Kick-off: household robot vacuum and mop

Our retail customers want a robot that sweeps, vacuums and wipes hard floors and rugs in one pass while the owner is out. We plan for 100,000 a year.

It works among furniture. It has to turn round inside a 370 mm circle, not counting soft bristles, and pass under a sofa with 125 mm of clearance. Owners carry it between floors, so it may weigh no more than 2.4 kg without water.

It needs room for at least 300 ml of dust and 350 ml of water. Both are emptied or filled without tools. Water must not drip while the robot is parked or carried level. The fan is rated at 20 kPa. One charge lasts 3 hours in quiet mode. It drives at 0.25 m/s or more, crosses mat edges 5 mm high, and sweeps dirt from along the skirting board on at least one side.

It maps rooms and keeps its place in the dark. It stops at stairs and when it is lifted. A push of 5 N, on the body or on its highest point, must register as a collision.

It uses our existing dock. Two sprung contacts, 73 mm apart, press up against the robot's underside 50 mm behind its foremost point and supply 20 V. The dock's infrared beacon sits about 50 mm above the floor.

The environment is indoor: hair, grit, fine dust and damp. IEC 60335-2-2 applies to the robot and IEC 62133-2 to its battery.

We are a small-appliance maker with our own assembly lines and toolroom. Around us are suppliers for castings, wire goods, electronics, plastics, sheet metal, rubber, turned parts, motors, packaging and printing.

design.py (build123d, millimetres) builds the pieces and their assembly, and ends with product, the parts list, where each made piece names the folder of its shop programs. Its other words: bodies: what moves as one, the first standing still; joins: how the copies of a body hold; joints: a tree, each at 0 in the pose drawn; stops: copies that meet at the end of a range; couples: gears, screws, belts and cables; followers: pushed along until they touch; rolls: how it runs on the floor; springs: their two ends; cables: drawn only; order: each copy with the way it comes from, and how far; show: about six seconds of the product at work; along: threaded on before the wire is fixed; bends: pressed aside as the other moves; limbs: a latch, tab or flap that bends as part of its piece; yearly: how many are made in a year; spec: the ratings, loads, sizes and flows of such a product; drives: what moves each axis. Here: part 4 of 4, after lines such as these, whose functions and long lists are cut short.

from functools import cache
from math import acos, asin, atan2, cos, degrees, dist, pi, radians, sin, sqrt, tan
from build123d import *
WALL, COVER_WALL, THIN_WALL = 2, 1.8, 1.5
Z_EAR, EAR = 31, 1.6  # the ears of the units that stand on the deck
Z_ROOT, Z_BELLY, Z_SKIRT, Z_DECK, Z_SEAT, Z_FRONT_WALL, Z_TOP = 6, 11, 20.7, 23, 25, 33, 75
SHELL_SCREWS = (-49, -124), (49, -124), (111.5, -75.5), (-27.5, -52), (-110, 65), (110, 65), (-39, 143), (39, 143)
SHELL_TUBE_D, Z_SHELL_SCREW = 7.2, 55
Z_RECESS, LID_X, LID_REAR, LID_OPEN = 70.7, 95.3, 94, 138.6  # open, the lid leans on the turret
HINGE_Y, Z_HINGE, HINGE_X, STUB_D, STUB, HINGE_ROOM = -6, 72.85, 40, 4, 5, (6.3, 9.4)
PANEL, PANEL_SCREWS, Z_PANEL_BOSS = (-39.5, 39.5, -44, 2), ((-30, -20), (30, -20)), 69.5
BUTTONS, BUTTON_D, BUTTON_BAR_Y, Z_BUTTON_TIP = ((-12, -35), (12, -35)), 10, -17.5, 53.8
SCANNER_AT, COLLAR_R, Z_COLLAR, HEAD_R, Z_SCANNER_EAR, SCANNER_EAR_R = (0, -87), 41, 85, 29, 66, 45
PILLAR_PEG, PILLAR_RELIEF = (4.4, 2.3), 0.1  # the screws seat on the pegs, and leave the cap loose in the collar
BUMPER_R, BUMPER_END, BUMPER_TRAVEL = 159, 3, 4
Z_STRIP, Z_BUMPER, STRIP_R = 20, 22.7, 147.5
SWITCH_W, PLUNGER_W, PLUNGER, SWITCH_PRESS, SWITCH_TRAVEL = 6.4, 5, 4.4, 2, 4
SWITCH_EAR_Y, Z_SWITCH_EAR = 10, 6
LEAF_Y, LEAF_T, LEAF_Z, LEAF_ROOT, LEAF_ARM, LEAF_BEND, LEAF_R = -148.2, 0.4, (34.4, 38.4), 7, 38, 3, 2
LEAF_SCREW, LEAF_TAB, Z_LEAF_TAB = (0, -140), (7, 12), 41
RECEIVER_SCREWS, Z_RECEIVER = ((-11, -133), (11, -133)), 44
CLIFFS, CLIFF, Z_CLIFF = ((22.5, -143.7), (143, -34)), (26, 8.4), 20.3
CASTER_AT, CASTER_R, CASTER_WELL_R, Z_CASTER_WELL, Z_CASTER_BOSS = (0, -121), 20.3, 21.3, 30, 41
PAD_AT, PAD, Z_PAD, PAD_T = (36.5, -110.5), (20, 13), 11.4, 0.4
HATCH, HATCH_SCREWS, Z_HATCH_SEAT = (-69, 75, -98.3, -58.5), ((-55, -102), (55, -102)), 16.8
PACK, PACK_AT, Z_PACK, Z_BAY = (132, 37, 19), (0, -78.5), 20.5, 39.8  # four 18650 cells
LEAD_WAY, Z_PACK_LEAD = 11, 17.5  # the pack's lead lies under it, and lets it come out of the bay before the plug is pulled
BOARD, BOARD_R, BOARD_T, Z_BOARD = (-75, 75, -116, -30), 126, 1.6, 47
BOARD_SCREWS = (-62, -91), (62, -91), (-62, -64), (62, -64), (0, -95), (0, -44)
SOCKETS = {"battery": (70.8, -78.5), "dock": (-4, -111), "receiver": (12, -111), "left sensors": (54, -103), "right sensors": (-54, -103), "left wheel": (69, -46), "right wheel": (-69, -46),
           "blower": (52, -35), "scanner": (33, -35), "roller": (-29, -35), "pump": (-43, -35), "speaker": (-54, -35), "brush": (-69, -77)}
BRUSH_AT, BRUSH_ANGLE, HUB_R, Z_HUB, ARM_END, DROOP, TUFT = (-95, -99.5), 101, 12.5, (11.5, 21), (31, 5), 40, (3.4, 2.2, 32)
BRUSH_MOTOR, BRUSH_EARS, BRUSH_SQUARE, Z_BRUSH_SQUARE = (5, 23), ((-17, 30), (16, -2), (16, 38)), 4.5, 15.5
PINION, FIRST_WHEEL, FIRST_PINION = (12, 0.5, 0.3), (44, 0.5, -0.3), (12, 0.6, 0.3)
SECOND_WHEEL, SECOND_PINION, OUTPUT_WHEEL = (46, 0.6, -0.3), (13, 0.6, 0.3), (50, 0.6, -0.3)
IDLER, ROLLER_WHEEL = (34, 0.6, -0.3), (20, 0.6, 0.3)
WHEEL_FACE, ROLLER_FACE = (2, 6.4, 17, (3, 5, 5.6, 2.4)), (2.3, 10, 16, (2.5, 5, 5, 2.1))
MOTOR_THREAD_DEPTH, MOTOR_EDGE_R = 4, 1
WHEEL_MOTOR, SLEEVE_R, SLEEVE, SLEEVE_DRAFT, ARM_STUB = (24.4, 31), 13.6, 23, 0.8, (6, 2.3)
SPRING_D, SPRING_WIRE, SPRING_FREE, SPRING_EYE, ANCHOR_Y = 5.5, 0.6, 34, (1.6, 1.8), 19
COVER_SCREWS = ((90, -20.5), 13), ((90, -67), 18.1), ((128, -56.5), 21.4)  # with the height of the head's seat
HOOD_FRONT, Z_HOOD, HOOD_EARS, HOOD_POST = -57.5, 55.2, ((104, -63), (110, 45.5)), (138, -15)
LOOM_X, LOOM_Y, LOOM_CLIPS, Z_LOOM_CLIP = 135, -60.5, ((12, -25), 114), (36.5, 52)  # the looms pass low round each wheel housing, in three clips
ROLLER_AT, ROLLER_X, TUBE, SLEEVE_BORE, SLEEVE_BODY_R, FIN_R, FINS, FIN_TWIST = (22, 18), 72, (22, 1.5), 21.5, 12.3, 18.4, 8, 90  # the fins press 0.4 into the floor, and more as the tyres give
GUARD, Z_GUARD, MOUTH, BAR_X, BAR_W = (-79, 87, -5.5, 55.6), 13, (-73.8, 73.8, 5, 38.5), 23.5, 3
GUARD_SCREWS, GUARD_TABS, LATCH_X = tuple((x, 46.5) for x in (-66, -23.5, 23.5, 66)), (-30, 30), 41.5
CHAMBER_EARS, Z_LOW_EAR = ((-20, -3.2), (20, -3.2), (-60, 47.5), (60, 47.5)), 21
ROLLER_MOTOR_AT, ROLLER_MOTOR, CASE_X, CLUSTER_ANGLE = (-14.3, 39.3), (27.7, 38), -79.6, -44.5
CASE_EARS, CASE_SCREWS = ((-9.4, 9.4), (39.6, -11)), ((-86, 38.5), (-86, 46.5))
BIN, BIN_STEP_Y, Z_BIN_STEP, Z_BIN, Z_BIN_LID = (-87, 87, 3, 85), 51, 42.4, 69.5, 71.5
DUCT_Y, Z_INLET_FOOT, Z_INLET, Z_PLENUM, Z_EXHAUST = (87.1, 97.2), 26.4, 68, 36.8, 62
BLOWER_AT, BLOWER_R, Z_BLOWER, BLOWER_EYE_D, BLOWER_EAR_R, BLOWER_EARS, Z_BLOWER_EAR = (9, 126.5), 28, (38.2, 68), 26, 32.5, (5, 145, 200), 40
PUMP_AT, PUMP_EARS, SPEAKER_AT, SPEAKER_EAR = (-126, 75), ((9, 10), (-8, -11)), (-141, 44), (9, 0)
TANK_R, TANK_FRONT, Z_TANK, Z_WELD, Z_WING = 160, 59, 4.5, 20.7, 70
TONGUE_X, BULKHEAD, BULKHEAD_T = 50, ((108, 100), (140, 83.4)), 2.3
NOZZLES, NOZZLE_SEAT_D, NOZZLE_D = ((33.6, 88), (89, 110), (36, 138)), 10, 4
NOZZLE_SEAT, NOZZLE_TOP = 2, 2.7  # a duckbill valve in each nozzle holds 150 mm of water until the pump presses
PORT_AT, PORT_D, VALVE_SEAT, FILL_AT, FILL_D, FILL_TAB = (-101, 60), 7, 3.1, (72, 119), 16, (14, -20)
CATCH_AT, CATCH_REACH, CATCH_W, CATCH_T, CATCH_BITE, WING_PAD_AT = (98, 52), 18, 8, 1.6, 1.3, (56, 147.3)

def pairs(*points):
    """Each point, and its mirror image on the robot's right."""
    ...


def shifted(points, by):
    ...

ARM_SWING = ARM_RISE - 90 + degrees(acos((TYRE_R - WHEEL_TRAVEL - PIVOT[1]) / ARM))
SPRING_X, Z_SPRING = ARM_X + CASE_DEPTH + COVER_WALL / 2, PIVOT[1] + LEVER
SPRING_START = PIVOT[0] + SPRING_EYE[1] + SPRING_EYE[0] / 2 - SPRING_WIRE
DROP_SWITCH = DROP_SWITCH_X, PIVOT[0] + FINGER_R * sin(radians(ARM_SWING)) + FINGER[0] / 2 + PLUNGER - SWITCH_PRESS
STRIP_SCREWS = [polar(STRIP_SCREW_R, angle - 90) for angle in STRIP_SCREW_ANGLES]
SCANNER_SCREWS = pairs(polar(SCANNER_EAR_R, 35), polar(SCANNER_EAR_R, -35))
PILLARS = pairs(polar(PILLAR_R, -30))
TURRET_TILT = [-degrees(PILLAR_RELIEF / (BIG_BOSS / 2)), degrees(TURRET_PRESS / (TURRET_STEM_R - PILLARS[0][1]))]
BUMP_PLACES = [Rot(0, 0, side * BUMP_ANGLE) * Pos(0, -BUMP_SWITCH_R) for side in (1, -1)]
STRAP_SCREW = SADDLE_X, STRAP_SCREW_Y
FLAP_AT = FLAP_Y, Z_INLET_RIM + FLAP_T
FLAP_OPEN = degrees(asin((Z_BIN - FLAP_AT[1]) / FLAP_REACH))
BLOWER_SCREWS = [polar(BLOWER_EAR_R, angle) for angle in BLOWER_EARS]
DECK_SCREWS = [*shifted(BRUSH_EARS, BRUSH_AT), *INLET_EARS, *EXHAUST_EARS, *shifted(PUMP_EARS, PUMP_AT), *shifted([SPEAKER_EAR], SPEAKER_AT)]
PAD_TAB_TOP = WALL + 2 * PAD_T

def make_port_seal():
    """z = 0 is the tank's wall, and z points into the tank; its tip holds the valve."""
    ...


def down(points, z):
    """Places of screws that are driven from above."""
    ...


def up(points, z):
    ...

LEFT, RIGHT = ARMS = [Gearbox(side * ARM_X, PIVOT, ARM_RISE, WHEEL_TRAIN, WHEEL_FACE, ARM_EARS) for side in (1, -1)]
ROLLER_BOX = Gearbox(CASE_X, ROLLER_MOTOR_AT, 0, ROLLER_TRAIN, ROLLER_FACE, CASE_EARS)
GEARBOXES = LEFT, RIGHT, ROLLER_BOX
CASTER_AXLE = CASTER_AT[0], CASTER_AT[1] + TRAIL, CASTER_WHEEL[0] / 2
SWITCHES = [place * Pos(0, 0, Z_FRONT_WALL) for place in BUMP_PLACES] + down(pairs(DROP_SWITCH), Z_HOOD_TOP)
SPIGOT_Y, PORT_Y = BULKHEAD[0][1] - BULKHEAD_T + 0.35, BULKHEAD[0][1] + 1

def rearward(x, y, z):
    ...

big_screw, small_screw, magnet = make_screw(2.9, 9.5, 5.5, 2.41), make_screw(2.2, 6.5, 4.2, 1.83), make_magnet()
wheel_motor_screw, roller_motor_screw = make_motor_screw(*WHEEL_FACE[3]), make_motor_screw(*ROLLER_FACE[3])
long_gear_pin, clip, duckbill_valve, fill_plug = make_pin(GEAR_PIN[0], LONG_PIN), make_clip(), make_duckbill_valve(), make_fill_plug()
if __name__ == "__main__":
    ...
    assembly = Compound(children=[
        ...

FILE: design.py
        *[place * duckbill_valve for place in up(pairs(*NOZZLES), Z_TANK + NOZZLE_SEAT + NOZZLE_TOP)],  # Drip valve
        *[place * Rot(0, 0, angle) * fill_plug for place, angle in zip(down(pairs(FILL_AT), Z_WING - THIN_WALL), (0, 180 - 2 * FILL_TAB[1]))],  # Fill plug
        rearward(PORT_AT[0], PORT_Y, PORT_AT[1]) * make_port_seal(),  # Port seal-1
        rearward(PORT_AT[0], PORT_Y + VALVE_SEAT, PORT_AT[1]) * duckbill_valve,  # Duckbill valve-1
        *[place * big_screw for place in up(SHELL_SCREWS, Z_SHELL_SCREW)],  # Shell screw
        *[place * big_screw for place in up(HATCH_SCREWS, Z_HATCH_SEAT)],  # Hatch screw
        *[place * big_screw for at, seat in COVER_SCREWS for place in up(pairs(at), seat)],  # Cover screw
        *[place * big_screw for place in down(pairs(*HOOD_EARS), Z_EAR + COVER_WALL) + up(pairs(HOOD_POST), Z_DECK)],  # Wheel housing screw
        *[place * big_screw for place in down(CASE_SCREWS + CHAMBER_EARS, Z_LOW_EAR + COVER_WALL) + down([STRAP_SCREW], Z_EAR + COVER_WALL)],  # Roller unit screw
        *[place * big_screw for place in down(shifted(BLOWER_SCREWS, BLOWER_AT), Z_BLOWER_EAR + COVER_WALL)],  # Blower screw
        *[place * big_screw for place in up(shifted(PILLARS, SCANNER_AT), Z_COLLAR - PILLAR_PEG[1])],  # Turret screw
        *[place * wheel_motor_screw for arm in ARMS for place in arm.motor_screws],  # Wheel motor screw
        *[place * roller_motor_screw for place in ROLLER_BOX.motor_screws],  # Roller motor screw
        *[place * small_screw for box in GEARBOXES for place in box.lid_screws],  # Gearbox screw
        *[place * small_screw for place in up(STRIP_SCREWS, Z_BUMPER - 1.1)],  # Strip screw
        *[place * small_screw for place in up(GUARD_SCREWS, 4.9)],  # Guard screw
        *[place * small_screw for place in up([BRUSH_AT], Z_BRUSH_SQUARE - 1.5)],  # Brush screw
        *[place * small_screw for place in up(shifted(SCANNER_SCREWS, SCANNER_AT), Z_SCANNER_EAR - EAR)],  # Scanner screw
        *[place * small_screw for place in up(PANEL_SCREWS, Z_PANEL_BOSS - THIN_WALL)],  # Panel screw
        *[place * small_screw for place in down(DECK_SCREWS, Z_EAR + EAR)],  # Deck screw
        *[place * Pos(0, SWITCH_EAR_Y, Z_SWITCH_EAR + EAR) * small_screw for place in SWITCHES],  # Switch screw
        *[place * small_screw for place in down(pairs(CATCH_AT), Z_SEAT + CATCH_T)],  # Catch screw
        *[place * small_screw for place in down([LEAF_SCREW], Z_LEAF_TAB + LEAF_T)],  # Spring screw
        *[place * small_screw for place in down(RECEIVER_SCREWS, Z_RECEIVER + EAR)],  # Receiver screw
        *[place * small_screw for place in down(BOARD_SCREWS, Z_BOARD + BOARD_T)],  # Board screw
    ])


# Product

X, Y, Z = [1, 0, 0], [0, 1, 0], [0, 0, 1]
FRONT, BELOW, STARBOARD = [0, -1, 0], [0, 0, -1], [-1, 0, 0]
BLACK, GREY, TURQUOISE, WHITE, SMOKED = "#2c2c2c plastic", "#555555 plastic", "#4fd8e6 plastic", "white plastic", "#404040 clear"


def copies(name, first, last=None):
    """Copies 1 to first, or first to last."""
    return [f"{name}-{n}" for n in (range(first, last + 1) if last else range(1, first + 1))]


def made(material, finish, *names, **more):
    return {name: {"folder": name.lower().replace(" ", "_"), "material": material, "finish": finish, **more} for name in names}


def bought(name, *pieces, **more):
    return {piece: {"bought": name, **more} for piece in pieces}


def unit(name, fixed, moving, **more):
    """A bought unit that moves; each part is (piece, grams, finish)."""
    return {fixed[0]: {"bought": name, "grams": fixed[1], "finish": fixed[2], **more}, moving[0]: {"bought": name, "grams": moving[1], "finish": moving[2]}}


def put(names, way=Z, travel=90, **more):
    return {"put": [names] if isinstance(names, str) else names, **({} if "path" in more else {"from": way, "travel": travel}), **more}


def group(name, first, *steps):
    return {"group": name, "steps": [{"put": [first] if isinstance(first, str) else first}, *steps]}


def hinge(name, on, at, axis, **more):
    return {"name": name, "type": "hinge", "on": on, "moves": name, "at": list(at), "axis": axis, **more}


def slide(name, at, axis, travel, **more):
    return {"name": name, "type": "slide", "on": "body", "moves": name, "at": list(at), "axis": axis, "range": travel, **more}


def mesh(follows, drive, own, other, between):
    return {"follows": follows, "drive": drive, "ratio": -other[0] / own[0], "between": between}


def gearbox_steps(n, box, case, motor, pinion, motor_screws, pressed, output, middle, lid, screws):
    """Gearbox n is built on its case, from the outer side; output is the steps that fit its shaft."""
    out, inward = [box.hand, 0, 0], [-box.hand, 0, 0]
    return [
        group(f"motor {n}", motor, put(pinion, out, 10)),
        group(f"gearbox {n}", case, put(pressed, out, 25), put(f"@motor {n}", inward, 50), put(motor_screws, out, 20),
              *output, *[put(name, out, 40) for name in (f"First gear-{n}", middle, lid)], put(screws, out, 15)),
    ]


def motor_threads(face, pitch):
    return [{"male": False, "d": face[3][0], "pitch": pitch, "from": [0, y, 0], "to": [0, y, -MOTOR_THREAD_DEPTH]} for y in (face[2] / 2, -face[2] / 2)]


SIDES = (1, "left", "Left", LEFT), (2, "right", "Right", RIGHT)
KEY_ROOT_Y = BUTTON_BAR_Y - 3.2
SWITCH_NAMES = "left bump switch", "right bump switch", "left drop switch", "right drop switch"

pieces = {
    **made("ABS", BLACK, "Chassis", "Battery hatch", "Left wheel cover", "Right wheel cover", "Bumper strip", "Left wheel housing", "Right wheel housing", "Left wheel arm", "Right wheel arm",
           "Wheel hub", "Roller housing", "Roller gear case", "Roller tube", "Roller end cap", "Roller drive plug", "Roller idle plug", "Inlet duct", "Exhaust duct", "Filter frame", "Air spigot", "Brush core", "Bin flap"),
    **made("ABS", GREY, "Top shell", "Top lid", "Button panel", "Buttons", "Turret cover", "Bumper"),
    **made("ABS", GREY, "Tank top"),  # smoked so deeply that little light comes through
    **made("ABS", SMOKED, "Dust bin", "Bin lid", "Tank floor"),
    **made("PC", "#404040 plastic", "Bumper window"),
    **made("PC", "#1c1c1c plastic", "Cliff sensor case"),
    **made("PC", "#34494b plastic", "Roller guard", "Guard strip"),
    **made("acetal (POM)", WHITE, "First gear", "Second gear", "Output gear", "Idler gear", "Roller drive gear"),
    **made("acetal (POM)", BLACK, "Caster shell", "Caster roller", "Left gearbox lid", "Right gearbox lid", "Roller gear lid"),
    **made("acetal (POM)", BLACK, "Tank catch", flexible=True),
    **made("TPE", "#303030 rubber", "Tyre"),
    **made("TPE", TURQUOISE, "Side brush"),
    **made("silicone", TURQUOISE, "Roller sleeve"),
    **made("silicone", "black rubber", "Guard lip"),
    **made("silicone", "#8c8c8c rubber", "Drip nozzle", "Fill plug", "Port seal", "Bin seal"),
    **made("foam", "black foam", "Throat gasket", "Filter gasket", "Spout gasket", "Duct gasket", "Blower ring", "Foam filter"),  # the seals are closed-cell, the filter is open-cell
    **made("brass C360", "brass", "Wheel pinion", "Roller pinion"),
    **made("brass C260", "nickel", "Charging pad", set=True),
    **made("cold-heading steel C10C", "zinc steel", "Wheel axle", "Caster stem", "Roller shaft"),
    **made("stainless spring steel 301", "stainless steel", "Bumper spring", flexible=True),
    **made("spring steel", "steel", "Wheel spring"),
    **made("FR4", "green", "Main board"),
    **unit("brushed DC motor 370, 12 V 4 W, with magnetic encoder", ("Wheel motor", 40, "steel"), ("Wheel rotor", 12, "steel"), threads=motor_threads(WHEEL_FACE, 0.5)),
    **unit("brushed DC motor 385, 14.4 V 12 W", ("Roller motor", 52, "steel"), ("Roller rotor", 18, "steel"), threads=motor_threads(ROLLER_FACE, 0.45)),
    **unit("side brush gear motor 14.4 V 1.5 W, 40:1", ("Brush gearmotor", 34, BLACK), ("Brush shaft", 1, WHITE)),
    **unit("brushless blower motor 14.4 V 50 W, 20 kPa, with driver and speed signal", ("Blower", 90, BLACK), ("Impeller", 15, WHITE)),
    **unit("laser distance scanner 5 V 2 W, with motor and encoder", ("Scanner", 95, BLACK), ("Scanner head", 50, BLACK)),
    **unit("detector switch 30 V 0.1 A, 0.5 N, trips at 0.8 of 4 mm travel, with mounting ear", ("Switch", 0.9, BLACK), ("Switch plunger", 0.1, "red plastic")),
    **bought("lithium-ion pack 4S1P 18650, 14.4 V 3.2 Ah, 10 A cells, with protection board and thermistor", "Battery", grams=195, finish="blue plastic"),
    **bought("infrared cliff sensor 3.3 V 0.05 W", "Cliff sensor", grams=1.5, finish=BLACK),
    **bought("infrared dock receiver 3.3 V 0.01 W", "Dock receiver", grams=4, finish=BLACK),
    **bought("diaphragm air pump 5 V 0.6 W", "Air pump", grams=16, finish=WHITE),
    **bought("silicone hose 3 x 5", "Air hose", material="silicone", finish="clear", tube=5),
    **bought("silicone duckbill valve 3.6 x 5.1, opens at 1.5 kPa", "Duckbill valve", "Drip valve", material="silicone", finish="red rubber"),
    **bought("MAGNET 5x2", "Shell magnet", "Lid magnet"),
    **bought("speaker 20 mm, 8 ohm 1 W", "Speaker", grams=4, finish=BLACK),
    **bought("pleated HEPA filter 92 x 34 x 6.5", "Pleated filter", grams=4, material="paper", finish="white"),
    **bought("tuft of nylon bristles 0.15 x 43", "Bristle tuft", grams=0.3, material="PA6", finish="#484848 plastic", flexible=True),
    **bought("sintered bronze bush 5 x 8 x 8", "Axle bush", material="sintered bronze", finish="bronze"),
    **bought("sintered bronze bush 6 x 10 x 6", "Drive bush", material="sintered bronze", finish="bronze"),
    **bought("sintered bronze bush 5 x 8 x 3", "Tip bush", material="sintered bronze", finish="bronze"),
    **bought("BEARING 623", "Bearing inner ring", "Bearing outer ring"),
    **bought("ISO2338 2x12", "Gear pin"),
    **bought("ISO2338 2x14", "Long gear pin"),
    **bought("ISO2338 2.5x28", "Caster pin"),
    **bought("half-knurled pin 3 x 14", "Roller pin", material="stainless steel 303", finish="stainless steel"),
    **bought("straight wire pin 2 x 90", "Flap pin", material="stainless steel 303", finish="stainless steel"),
    **bought("DIN6799 3.2", "Stem clip", "Axle clip"),
    **bought("ISO7045 M3x5", "Wheel motor screw"),  # both motor screws have a locking patch
    **bought("ISO7045 M2.5x5", "Roller motor screw"),

    **bought("TAPPING 2.9x9.5", "Shell screw", "Hatch screw", "Cover screw", "Wheel housing screw", "Roller unit screw", "Blower screw", "Turret screw", finish="blackened steel"),
    **bought("TAPPING 2.2x6.5", "Gearbox screw", "Strip screw", "Guard screw", "Brush screw", "Scanner screw", "Panel screw", "Deck screw", "Switch screw", "Catch screw", "Spring screw", "Receiver screw", "Board screw", finish="blackened steel"),
}

bodies = {
    "body": ["Chassis-1"],
    "roller": ["Roller drive gear-1", "Roller shaft-1", "Roller drive plug-1", "Roller tube-1", "Roller sleeve-1", "Roller idle plug-1", "Roller pin-1", "Bearing inner ring-1"],
    "roller idler": ["Idler gear-1"],
    "roller first gear": ["First gear-3"],
    "roller rotor": ["Roller rotor-1", "Roller pinion-1"],
    "side brush": ["Side brush-1", "Brush core-1", "Brush shaft-1", "Brush screw-1", *copies("Bristle tuft", 3)],
    "caster": ["Caster shell-1", "Caster stem-1", "Stem clip-1", "Caster pin-1"],
    "caster roller": ["Caster roller-1"],
    "impeller": ["Impeller-1"],
    "scanner": ["Scanner head-1"],
    "turret cap": ["Turret cover-1", *copies("Turret screw", len(PILLARS))],
    "bumper": ["Bumper-1", "Bumper window-1", "Bumper strip-1", *copies("Strip screw", 6)],
    "lid": ["Top lid-1", *copies("Lid magnet", 2)],
    "bin": ["Dust bin-1", "Flap pin-1", "Bin lid-1", "Bin seal-1", "Filter frame-1", "Pleated filter-1", "Foam filter-1", "Filter gasket-1"],
    "bin flap": ["Bin flap-1"],
    "tank": ["Tank floor-1", "Tank top-1", *copies("Fill plug", 2), "Port seal-1", "Duckbill valve-1", *copies("Drip nozzle", 6), *copies("Drip valve", 6)],
    **{name: [f"Switch plunger-{n}"] for n, name in enumerate(SWITCH_NAMES, 1)},
}

joints = [
    hinge("roller", "body", (0, *ROLLER_AT), X),
    *[hinge(name, "body", ROLLER_BOX.centre(k), X) for k, name in enumerate(("roller rotor", "roller first gear", "roller idler"))],
    hinge("side brush", "body", (*BRUSH_AT, Z_DECK), Z),
    hinge("caster", "body", (*CASTER_AT, Z_CASTER_WELL), Z),
    hinge("caster roller", "caster", CASTER_AXLE, X),
    hinge("impeller", "body", (*BLOWER_AT, Z_BLOWER[1] - 6), Z),
    hinge("scanner", "body", (*SCANNER_AT, Z_COLLAR - 8), Z),
    hinge("turret cap", "body", (0, SCANNER_AT[1] + PILLARS[0][1], Z_COLLAR), STARBOARD, range=TURRET_TILT, holds_by="load"),  # from its toes to the end of its switch's travel
    hinge("lid", "body", (0, HINGE_Y, Z_HINGE), X, range=[0, LID_OPEN], holds_by="hand"),  # its magnets hold it shut
    slide("bumper", (0, -BUMPER_R, Z_TOP / 2), Y, [0, BUMPER_TRAVEL]),  # a hit on a flank slides it aslant along the far hook, onto the near switch
    slide("bin", (0, BIN_STEP_Y, Z_BIN), Z, [0, 60], comes_out=True, holds_by="hand", after={"lid": LID_OPEN}),  # the shut lid holds it down on its gasket
    hinge("bin flap", "bin", (0, *FLAP_AT), X, range=[0, FLAP_OPEN], holds_by="load"),
    slide("tank", (0, BULKHEAD[0][1], Z_WING), Y, [0, 110], comes_out=True, holds_by=["Tank catch-1", "Tank top-1"]),
    *[slide(name, place.position, list(place.y_axis.direction), [0, SWITCH_TRAVEL]) for name, place in zip(SWITCH_NAMES, SWITCHES)],
]

couples = [
    mesh("roller idler", "roller", IDLER, ROLLER_WHEEL, ["Idler gear-1", "Roller drive gear-1"]),
    mesh("roller first gear", "roller idler", FIRST_PINION, IDLER, ["First gear-3", "Idler gear-1"]),
    mesh("roller rotor", "roller first gear", PINION, FIRST_WHEEL, ["Roller pinion-1", "First gear-3"]),
]

joins = [
    *[[name, "Chassis-1", "stake"] for name in copies("Charging pad", 2)],  # their tabs are folded over, not upset
    ["Roller guard-1", "Chassis-1", "snap"],
    *[[name, "Chassis-1", "glue"] for name in (*copies("Cliff sensor case", 4), "Air spigot-1")],
    *[[f"Cliff sensor-{n}", f"Cliff sensor case-{n}", "glue"] for n in (1, 2, 3, 4)],
    ["Bumper window-1", "Bumper-1", "glue"], ["Buttons-1", "Button panel-1", "weld"],  # the panel's pegs are melted into the keys' bar
    ["Caster stem-1", "Caster shell-1", "press"], ["Caster pin-1", "Caster shell-1", "snap"], ["Stem clip-1", "Caster stem-1", "snap"],
    *[["Side brush-1", name, "overmould"] for name in ("Brush core-1", *copies("Bristle tuft", 3))],
    *[[f"{seat} magnet-{n}", f"Top {seat.lower()}-1", "glue"] for seat in ("Shell", "Lid") for n in (1, 2)],
    ["Roller pinion-1", "Roller rotor-1", "glue"],
    *[[name, "Roller gear case-1", "press"] for name in ("Drive bush-1", *copies("Gear pin", 3, 4))],
    ["Tip bush-1", "Roller gear lid-1", "press"], ["Roller drive gear-1", "Roller shaft-1", "press"],
    *[[name, "Roller tube-1", "glue"] for name in ("Roller drive plug-1", "Roller idle plug-1")],
    ["Roller sleeve-1", "Roller tube-1", "press"], ["Foam filter-1", "Filter frame-1", "press"], ["Air hose-1", "Air pump-1", "press"], ["Air hose-1", "Air spigot-1", "press"],
    ["Roller pin-1", "Roller idle plug-1", "press"], ["Bearing inner ring-1", "Roller pin-1", "press"], ["Bearing outer ring-1", "Roller end cap-1", "press"],
    ["Throat gasket-1", "Roller housing-1", "glue"], ["Spout gasket-1", "Blower-1", "glue"], ["Blower ring-1", "Inlet duct-1", "glue"], ["Duct gasket-1", "Chassis-1", "glue"],
    ["Bin lid-1", "Dust bin-1", "snap"], ["Flap pin-1", "Dust bin-1", "snap"], ["Bin seal-1", "Bin lid-1", "press"], *[[name, "Filter frame-1", "glue"] for name in ("Pleated filter-1", "Filter gasket-1")],
    ["Tank top-1", "Tank floor-1", "weld"], *[[name, "Tank top-1", "snap"] for name in copies("Fill plug", 2)], ["Port seal-1", "Tank top-1", "snap"], ["Duckbill valve-1", "Port seal-1", "press"],
    *[[name, "Tank floor-1", "snap"] for name in copies("Drip nozzle", 6)],
    *[[f"Drip valve-{n}", f"Drip nozzle-{n}", "press"] for n in range(1, 7)],
]

# rated and peak in N m at the joint, speed in degrees a second
drives = [
    {"joint": "roller", "by": ["Roller motor-1", "Roller rotor-1"], "rated": 0.05, "peak": 0.17, "speed": 7200},  # peak: where the controller cuts it off
    {"joint": "side brush", "by": ["Brush gearmotor-1", "Brush shaft-1"], "rated": 0.03, "peak": 0.1, "speed": 1080},
    {"joint": "impeller", "by": ["Blower-1", "Impeller-1"], "rated": 0.005, "peak": 0.008, "speed": 450000},
    {"joint": "scanner", "by": ["Scanner-1", "Scanner head-1"], "rated": 0.003, "peak": 0.012, "speed": 1980},
]

springs, wheel_steps = [], []
stops = [
    {"joint": "lid", "at": LID_OPEN, "between": ["Top lid-1", "Turret cover-1"]},
    {"joint": "bin flap", "at": 0, "between": ["Bin flap-1", "Dust bin-1"]},
    {"joint": "bin flap", "at": FLAP_OPEN, "between": ["Bin flap-1", "Bin lid-1"]},
]
for n, side, Side, arm in SIDES:
    case, lid, housing, pinion = f"{Side} wheel arm-1", f"{Side} gearbox lid-1", f"{Side} wheel housing-1", f"Wheel pinion-{n}"
    face_screws, lid_screws = copies("Wheel motor screw", 2 * n - 1, 2 * n), copies("Gearbox screw", 3 * n - 2, 3 * n)
    pressed, out, inward = [f"{name}-{n}" for name in ("Axle bush", "Gear pin", "Long gear pin")], [arm.hand, 0, 0], [-arm.hand, 0, 0]
    bodies |= {
        f"{side} arm": [case, lid, f"Wheel motor-{n}", *pressed, *face_screws, *lid_screws],
        f"{side} wheel": [f"{name}-{n}" for name in ("Wheel axle", "Output gear", "Wheel hub", "Tyre", "Axle clip")],
        f"{side} second gear": [f"Second gear-{n}"],
        f"{side} first gear": [f"First gear-{n}"],
        f"{side} rotor": [f"Wheel rotor-{n}", pinion],
    }
    joints += [hinge(f"{side} arm", "body", arm.centre(0), X, range=[-ARM_SWING, 0], holds_by="load", lifted=True), *[hinge(f"{side} {name}", f"{side} arm", arm.centre(k), X) for k, name in enumerate(("rotor", "first gear", "second gear", "wheel"))]]
    couples += [
        mesh(f"{side} second gear", f"{side} wheel", SECOND_PINION, OUTPUT_WHEEL, [f"Second gear-{n}", f"Output gear-{n}"]),
        mesh(f"{side} first gear", f"{side} second gear", FIRST_PINION, SECOND_WHEEL, [f"First gear-{n}", f"Second gear-{n}"]),
        mesh(f"{side} rotor", f"{side} first gear", PINION, FIRST_WHEEL, [pinion, f"First gear-{n}"]),
    ]
    joins += [[name, case, "press"] for name in pressed]
    joins += [[pinion, f"Wheel rotor-{n}", "glue"], [f"Output gear-{n}", f"Wheel axle-{n}", "press"], [f"Axle clip-{n}", f"Wheel axle-{n}", "snap"], [f"Tyre-{n}", f"Wheel hub-{n}", "overmould"]]
    drives += [{"joint": f"{side} wheel", "by": [f"Wheel motor-{n}", f"Wheel rotor-{n}"], "rated": 0.2, "peak": 0.4, "speed": 540}]  # peak: at the bridge's current limit
    springs += [{"copy": f"Wheel spring-{n}", "from": [f"{side} arm", [arm.hand * SPRING_X, SPRING_START, Z_SPRING]], "to": ["body", [arm.hand * SPRING_X, ANCHOR_Y, Z_SPRING]]}]
    stops += [{"joint": f"{side} arm", "at": 0, "between": [case, housing]}, {"joint": f"{side} arm", "at": -ARM_SWING, "between": [lid, housing]}]
    wheel_steps += [group(f"axle {n}", f"Wheel axle-{n}", put(f"Output gear-{n}", out, 20)), group(f"wheel {n}", f"Wheel hub-{n}", put(f"Tyre-{n}", X, 20))]  # the tyre is moulded on, not slid on
    wheel_steps += gearbox_steps(n, arm, case, [f"Wheel motor-{n}", f"Wheel rotor-{n}"], pinion, face_screws, pressed, [put(f"@axle {n}", out, 40)], f"Second gear-{n}", lid, lid_screws)
    wheel_steps[-1]["steps"] += [put(f"@wheel {n}", inward, 40), put(f"Axle clip-{n}", path=[[0, -6, 0], [10 * inward[0], 0, 0]])]
    wheel_steps += [put(f"@gearbox {n}", BELOW), put(f"{Side} wheel cover-1", BELOW, 30)]

order = [
    {"put": ["Chassis-1"]},
    put(copies("Charging pad", 2), BELOW, 30),
    put(copies("Cliff sensor case", 4)), put(copies("Cliff sensor", 4)),
    put(["Left wheel housing-1", "Right wheel housing-1"]), put(copies("Wheel housing screw", 4)), put(copies("Wheel housing screw", 5, 6), BELOW, 30),
    *wheel_steps,
    put(copies("Cover screw", 6), BELOW, 30),
    group("roller gear lid", "Roller gear lid-1", put("Tip bush-1", X, 10)),
    *gearbox_steps(3, ROLLER_BOX, "Roller gear case-1", ["Roller motor-1", "Roller rotor-1"], "Roller pinion-1", copies("Roller motor screw", 2), ["Drive bush-1", *copies("Gear pin", 3, 4)],
                   [put("Roller shaft-1", X, 30), put("Roller drive gear-1", STARBOARD, 40)], "Idler gear-1", "@roller gear lid", copies("Gearbox screw", 7, 8)),
    put("@gearbox 3"), put("Roller housing-1"), put([*copies("Roller unit screw", 7), "Throat gasket-1"]),
    group("caster wheel", "Caster roller-1", put("Caster pin-1", X, 30)),
    group("caster", "Caster shell-1", put("Caster stem-1", Z, 15), put("@caster wheel", BELOW, 20)),
    put("@caster", BELOW, 50), put("Stem clip-1", STARBOARD, 7),
    put(["Brush gearmotor-1", "Brush shaft-1"]),
    *[put([f"Switch-{n}", f"Switch plunger-{n}"]) for n in (1, 2, 3, 4)],
    put(copies("Wheel spring", 2)),  # each is hooked into its lever and stretched over its post
    put("Duct gasket-1"),
    put(["Bumper spring-1", "Inlet duct-1", "Air pump-1", "Speaker-1", *copies("Tank catch", 2)]), put("Exhaust duct-1"),
    put([*copies("Deck screw", len(DECK_SCREWS)), *copies("Switch screw", 4), *copies("Catch screw", 2), "Spring screw-1"]),
    put(["Dock receiver-1", "Main board-1", "Blower ring-1", "Air spigot-1"]),
    put("Air hose-1"),
    group("blower", ["Blower-1", "Impeller-1"], put("Spout gasket-1", FRONT, 5)), put("@blower"),
    put([*copies("Receiver screw", 2), *copies("Board screw", len(BOARD_SCREWS)), *copies("Blower screw", 3)]),
    group("panel", "Button panel-1", put("Buttons-1", BELOW, 10)),
    group("lid", "Top lid-1", put(copies("Lid magnet", 2), BELOW, 10)),
    group("top", "Top shell-1", put(["Turret cover-1", *copies("Shell magnet", 2)]), put(copies("Turret screw", len(PILLARS)), BELOW), put(["Scanner-1", "Scanner head-1"], BELOW), put("@lid"), put("@panel"), put([*copies("Scanner screw", 4), *copies("Panel screw", 2)], BELOW)),
    put("@top"), put(copies("Shell screw", len(SHELL_SCREWS)), BELOW),
    group("bumper", "Bumper-1", put("Bumper window-1", Y, 10)), put("@bumper", path=[[0, 0, 3], [0, -170, 0]]),
    put("Bumper strip-1", BELOW, 30), put(copies("Strip screw", 6), BELOW, 30),
    put("Battery-1", BELOW, 45), put("Battery hatch-1", path=[[0, -2.5, -0.4], [0, 0, -30]], turn={"at": [0, HATCH[3], Z_BELLY + WALL], "axis": X, "angle": 15}), put(copies("Hatch screw", 2), BELOW, 30),
    group("roller cap", "Roller end cap-1", put(["Bearing inner ring-1", "Bearing outer ring-1"], X, 10)),
    group("roller", "Roller tube-1", put("Roller sleeve-1", X, 150), put("Roller drive plug-1", STARBOARD, 15), put("Roller idle plug-1", X, 15), put("Roller pin-1", X, 15), put("@roller cap", X, 15)),
    put("@roller", path=[[6.5, 0, 0], [0, 0, -45]]),
    group("guard", "Roller guard-1", put("Guard lip-1", BELOW, 10), put("Guard strip-1", BELOW, 10), put(copies("Guard screw", 4), BELOW, 15)),
    put("@guard", path=[[0, -2.5, -0.4], [0, 0, -30]], turn={"at": [0, GUARD[3], Z_GUARD], "axis": X, "angle": 15}),
    group("side brush", ["Brush core-1", *copies("Bristle tuft", 3)], put("Side brush-1", BELOW, 20)),  # the hub is moulded round its core and tufts
    put("@side brush", BELOW, 30), put("Brush screw-1", BELOW, 30),
    group("tank", "Tank floor-1", put(copies("Drip nozzle", 6), BELOW, 10), put(copies("Drip valve", 6), Z, 10), put("Tank top-1", Z, 20), put(copies("Fill plug", 2), Z, 10), put("Port seal-1", FRONT, 10), put("Duckbill valve-1", FRONT, 12)),
    put("@tank", Y, 110),
    group("filter", "Filter frame-1", put("Pleated filter-1", FRONT, 15), put("Foam filter-1", FRONT, 15), put("Filter gasket-1", Y, 5)),
    group("bin lid", "Bin lid-1", put("Bin seal-1", BELOW, 15)),
    group("flap", "Bin flap-1", put("Flap pin-1", X, 95)),
    group("bin", "Dust bin-1", put("@flap", Z, 20), put("@filter", Z, 45), put("@bin lid", Z, 15)),
    put("@bin", Z, 55, aside={name: [0, 0, 60] for name in bodies["lid"]}),  # the lid is swung open for this, not lifted
]


def headings(points):
    return [(b - a).normalized() for a, b in zip(points, points[1:])]


def lead(d, colour, points, starts_on):
    """Straight runs between the corners, which are bent at a little over three diameters."""
    ways = headings(points)
    through = [(points[0], ways[0])]
    for corner, before, after in zip(points[1:], ways, ways[1:]):
        run = 3.3 * d * tan(radians(before.get_angle(after) / 2))
        through += [(corner - before * run, before), (corner + after * run, after)]
    through += [(points[-1], ways[-1])]
    return {"d": d, "finish": f"{colour} plastic", "through": [["body" if k else starts_on, [round(v, 2) for v in at], [round(v, 3) for v in way]] for k, (at, way) in enumerate(through)]}


def cable(d, colours, across, *corners, starts_on="body"):
    """A lead of each colour, side by side; at the first corner they lie in a row along across."""
    points = [Vector(corner) for corner in corners]
    ways, colours = headings(points), colours.split()
    side = (Vector(across) - ways[0] * ways[0].dot(Vector(across))).normalized()
    spread = [side]
    for before, after in zip(ways, ways[1:]):
        spread += [side - before * side.dot(before + after) / before.dot(before + after)]
        side = spread[-1] - after * spread[-1].dot(after)
    return [lead(d, colour, [p + way * (d + 0.05) * (k - (len(colours) - 1) / 2) for p, way in zip(points, [*spread, side])], starts_on) for k, colour in enumerate(colours)]


def to_socket(name, z, along=0):
    """The last two corners of a cable that comes down into its plug."""
    x, y = SOCKETS[name]
    return (x + along, y, z), (x + along, y, Z_BOARD + BOARD_T + 6)


def round_housing(hand, z, rise_x=104):
    """The corners of a loom from the last clip on a wheel housing's side, to where it climbs in front of it."""
    return [(hand * x, y, z) for x, y in ((LOOM_X, -52), (123, LOOM_Y), (rise_x, LOOM_Y))]


# Rails. Pack: 14.4 V, 10 A, through J1 (Micro-Fit, two 7 A contacts and two 20 AWG leads a pole), a 12 A fuse and the main switch Q8; all peaks together are 9.7 A.
#   The left key or the dock turns Q8 on, and the controller lets it go; off, the pack feeds nothing.
#   Dock: 20 V, 1.2 A, from the pads through J2 and a 2 A fuse to the charger U9, which gives the cells 16.8 V and 1.3 A at most.
#   5 V, 2 A: step-down converter U4, fed by the pack or the dock. 3.3 V, 2 A: step-down converter U5, for controller, mapping computer, radio, encoders and sensors.
# Wheel motors, 2.2 A stalled: bridges U6 and U7, which limit them to 1.1 A, encoders to the controller's timers; six-core looms to J3 and J4.
# Roller motor, 4 A stalled: Q1 with a shunt, cut off at 2.8 A, J5. Side brush, 0.5 A stalled: Q2 with a shunt, cut off at 0.3 A, and a resettable fuse, J6. Air pump, 5 V 0.12 A: Q3, J8.
# Blower, 3.5 A: its own driver, with speed demand and speed signal, two leads a pole, J7. Scanner, 5 V 0.4 A: load switch Q9, Q4 for its motor, serial data to the mapping computer A1, J13.
# Cliff sensors, bump and drop switches: inputs of the controller, one loom a side, J10 and J11. Turret: SW3 on the board. Dock receiver: J12. Speaker: U8, J9.
# There are no brakes and no stop button: a drop switch, a cliff or either key stops all drives.
Z_LOOM, Z_DUCT_LOOM, Z_CLIFF_LOOM = 41.5, 65.4, 47.5
cables = [
    *cable(1.7, "red red white black black", Y, (-35, PACK_AT[1], Z_PACK), (-22, PACK_AT[1], Z_PACK_LEAD), (*SOCKETS["battery"], Z_PACK_LEAD), (*SOCKETS["battery"], Z_BOARD - 9.9)),
    *cable(1.3, "yellow blue black black red red", Y, (BLOWER_AT[0] + 13, BLOWER_AT[1], Z_BLOWER[1] - 0.6), (36, BLOWER_AT[1], Z_BLOWER[1] - 0.6), (36, 116, Z_BLOWER[1] - 0.6), (36, 104, Z_DUCT_LOOM), (36, 92, Z_DUCT_LOOM),
           (99, 92, Z_DUCT_LOOM), (99, 36, Z_DUCT_LOOM), (LOOM_X, 36, Z_DUCT_LOOM), (LOOM_X, 36, Z_LOOM), *round_housing(1, Z_LOOM), (88, LOOM_Y, 63.5), (72, LOOM_Y, 63.5), *to_socket("blower", 63.5)),
    *cable(1, "red blue", Z, (PUMP_AT[0] - 3, PUMP_AT[1] - 7, Z_LOOM - 3), (-LOOM_X, 34, Z_LOOM - 3), *round_housing(-1, Z_LOOM - 3), (-94, LOOM_Y, 61), (-72, LOOM_Y, 61), *to_socket("pump", 61)),
    *cable(1, "white black", Z, (SPEAKER_AT[0] + 3, SPEAKER_AT[1] - 5, Z_LOOM), (-LOOM_X, 32, Z_LOOM), *round_housing(-1, Z_LOOM, 107), (-97, LOOM_Y, 63.5), (-72, LOOM_Y, 63.5), *to_socket("speaker", 63.5)),
    *cable(1.4, "red black", Z, tuple((ROLLER_BOX.motor * Pos(-9.75, 0, -ROLLER_MOTOR[1] - 4)).position), (-26, -14, 46), (-29, -20, 62), *to_socket("roller", 62)),
    *cable(1, "red black", Y, (*shifted([BRUSH_MOTOR], BRUSH_AT)[0], Z_EAR + 23.6), (*shifted([BRUSH_MOTOR], BRUSH_AT)[0], 59), *to_socket("brush", 59)),
    *cable(1, "red black green", Y, (22, -67, Z_SCANNER_EAR - EAR), (22, -67, 59.5), (-14, -67, 59.5), (-14, -44, 59.5), (SOCKETS["scanner"][0], -44, 59.5), *to_socket("scanner", 59.5)),  # a loop, for lifting the top shell
    *cable(0.9, "red black yellow", X, (6, -139, 54), (6, -130, 54), (10, -122, 62), *to_socket("receiver", 62)),
]
for n, side, _, arm in SIDES:
    at = lambda *corners: [(arm.hand * x, y, z) for x, y, z in corners]
    plug, bend = [tuple((arm.motor * Pos(0, r, -WHEEL_MOTOR[1] - 5)).position) for r in (10.5, 26)]
    tab, loom = PAD_AT[0] - PAD[0] / 2 + 2, f"{side} sensors"
    cables += [
        *cable(1, "red black white yellow", X, plug, bend, (*bend[:2], 66), *to_socket(f"{side} wheel", 66), starts_on=f"{side} arm"),
        *cable(1.2, "red" if n == 1 else "black", X, *at((tab, PAD_AT[1], Z_PAD - PAD_T + PAD_TAB_TOP), (tab, PAD_AT[1], 35), (18, -121, 39), (18, -121, 59)), *to_socket("dock", 59, arm.hand)),
        *cable(0.8, "red black grey", X, *at((*CLIFFS[0], Z_FRONT_WALL + 1), (*CLIFFS[0], 58)), *to_socket(loom, 58, -5)),
        *cable(0.8, "red black grey", Y, *at((140.6, -33.4, Z_FRONT_WALL + 1), (140.6, -33.4, Z_CLIFF_LOOM), (LOOM_X, -43, Z_CLIFF_LOOM)), *round_housing(arm.hand, Z_CLIFF_LOOM, 110), *at((104, -66, 60), (70, -97, 60)), *to_socket(loom, 60)),
    ]
    # each switch closes its own input to the loom's ground pin
    for colour, terminal, z, pins in (("white", 1.8, 63, (4, 6)), ("black", -1.8, 61.5, (-4, -4))):
        bump, drop = tuple((BUMP_PLACES[0] * Pos(terminal, 4)).position)[:2], DROP_SWITCH[1] + 3 + terminal
        cables += cable(0.8, colour, X, *at((*bump, Z_FRONT_WALL + 12.8), (*bump, z)), *to_socket(loom, z, pins[0]))
        cables += cable(0.8, colour, Y, *at((DROP_SWITCH[0] - SWITCH_W / 2, drop, z + 4), (108, drop, z + 4), (100, -66, z + 3.5), (70, -100, z + 3.5)), *to_socket(loom, z + 3.5, pins[1]))

product = {
    "name": "Robot vacuum and mop",
    "yearly": 100000,
    "pieces": pieces,
    "bodies": bodies,
    "joins": joins,
    "joints": joints,
    "couples": couples,
    "drives": drives,
    "stops": stops,
    "springs": springs,
    "followers": [{"joint": name, "between": [f"Switch plunger-{n}", other], "toward": -1} for n, (name, other) in enumerate(zip(SWITCH_NAMES, ("Bumper-1", "Bumper-1", "Left gearbox lid-1", "Right gearbox lid-1")), 1)],
    "limbs": [{"name": f"{side} key", "of": "Buttons-1", "box": [[x - 6, y - 6, Z_BUTTON_TIP - 1], [x + 6, KEY_ROOT_Y, Z_TOP + 3]], "at": [x, KEY_ROOT_Y, Z_TOP - 1], "axis": X, "range": [0, 1.5]} for side, (x, y) in zip(("right", "left"), BUTTONS)],
    "bends": [["Bumper spring-1", "Bumper-1"], *[[name, "Tank top-1"] for name in copies("Tank catch", 2)]],
    "rolls": {"along": FRONT, "wheels": [["left wheel", "Tyre-1"], ["right wheel", "Tyre-2"], ["caster roller", "Caster roller-1"]]},
    "order": order,
    "cables": cables,
    "show": [
        {"move": {"roll": 300, "roller": 1440, "side brush": 720, "impeller": 2880, "scanner": 1080}, "seconds": 3, "steady": True},
        {"move": {"bumper": BUMPER_TRAVEL}, "seconds": 0.4},
        {"move": {"bumper": 0, "roll": 200, "caster": 180}, "seconds": 1},
        {"move": {"lid": LID_OPEN}, "seconds": 0.9},
        {"move": {"bin": 60, "tank": 40}, "seconds": 1},
    ],
    "spec": {
        "size": [None, 320, 110], "grams": 2110, "volts": 14.4, "run_hours": 3, "watts": 15,  # the mean draw in its quiet mode
        "flows": [
            {"of": "air", "in": [0, MOUTH[3] + 1, Z_BELLY], "out": [145, 68, Z_EXHAUST - 15], "open": {"bin flap": FLAP_OPEN}, "bore": 12},
            *[{"of": "water", "in": [*FILL_AT, Z_WING - 10], "out": [*nozzle, Z_TANK + NOZZLE_SEAT + NOZZLE_TOP + 0.5], "bore": 1} for nozzle in pairs(*NOZZLES)],
        ],
    },
}
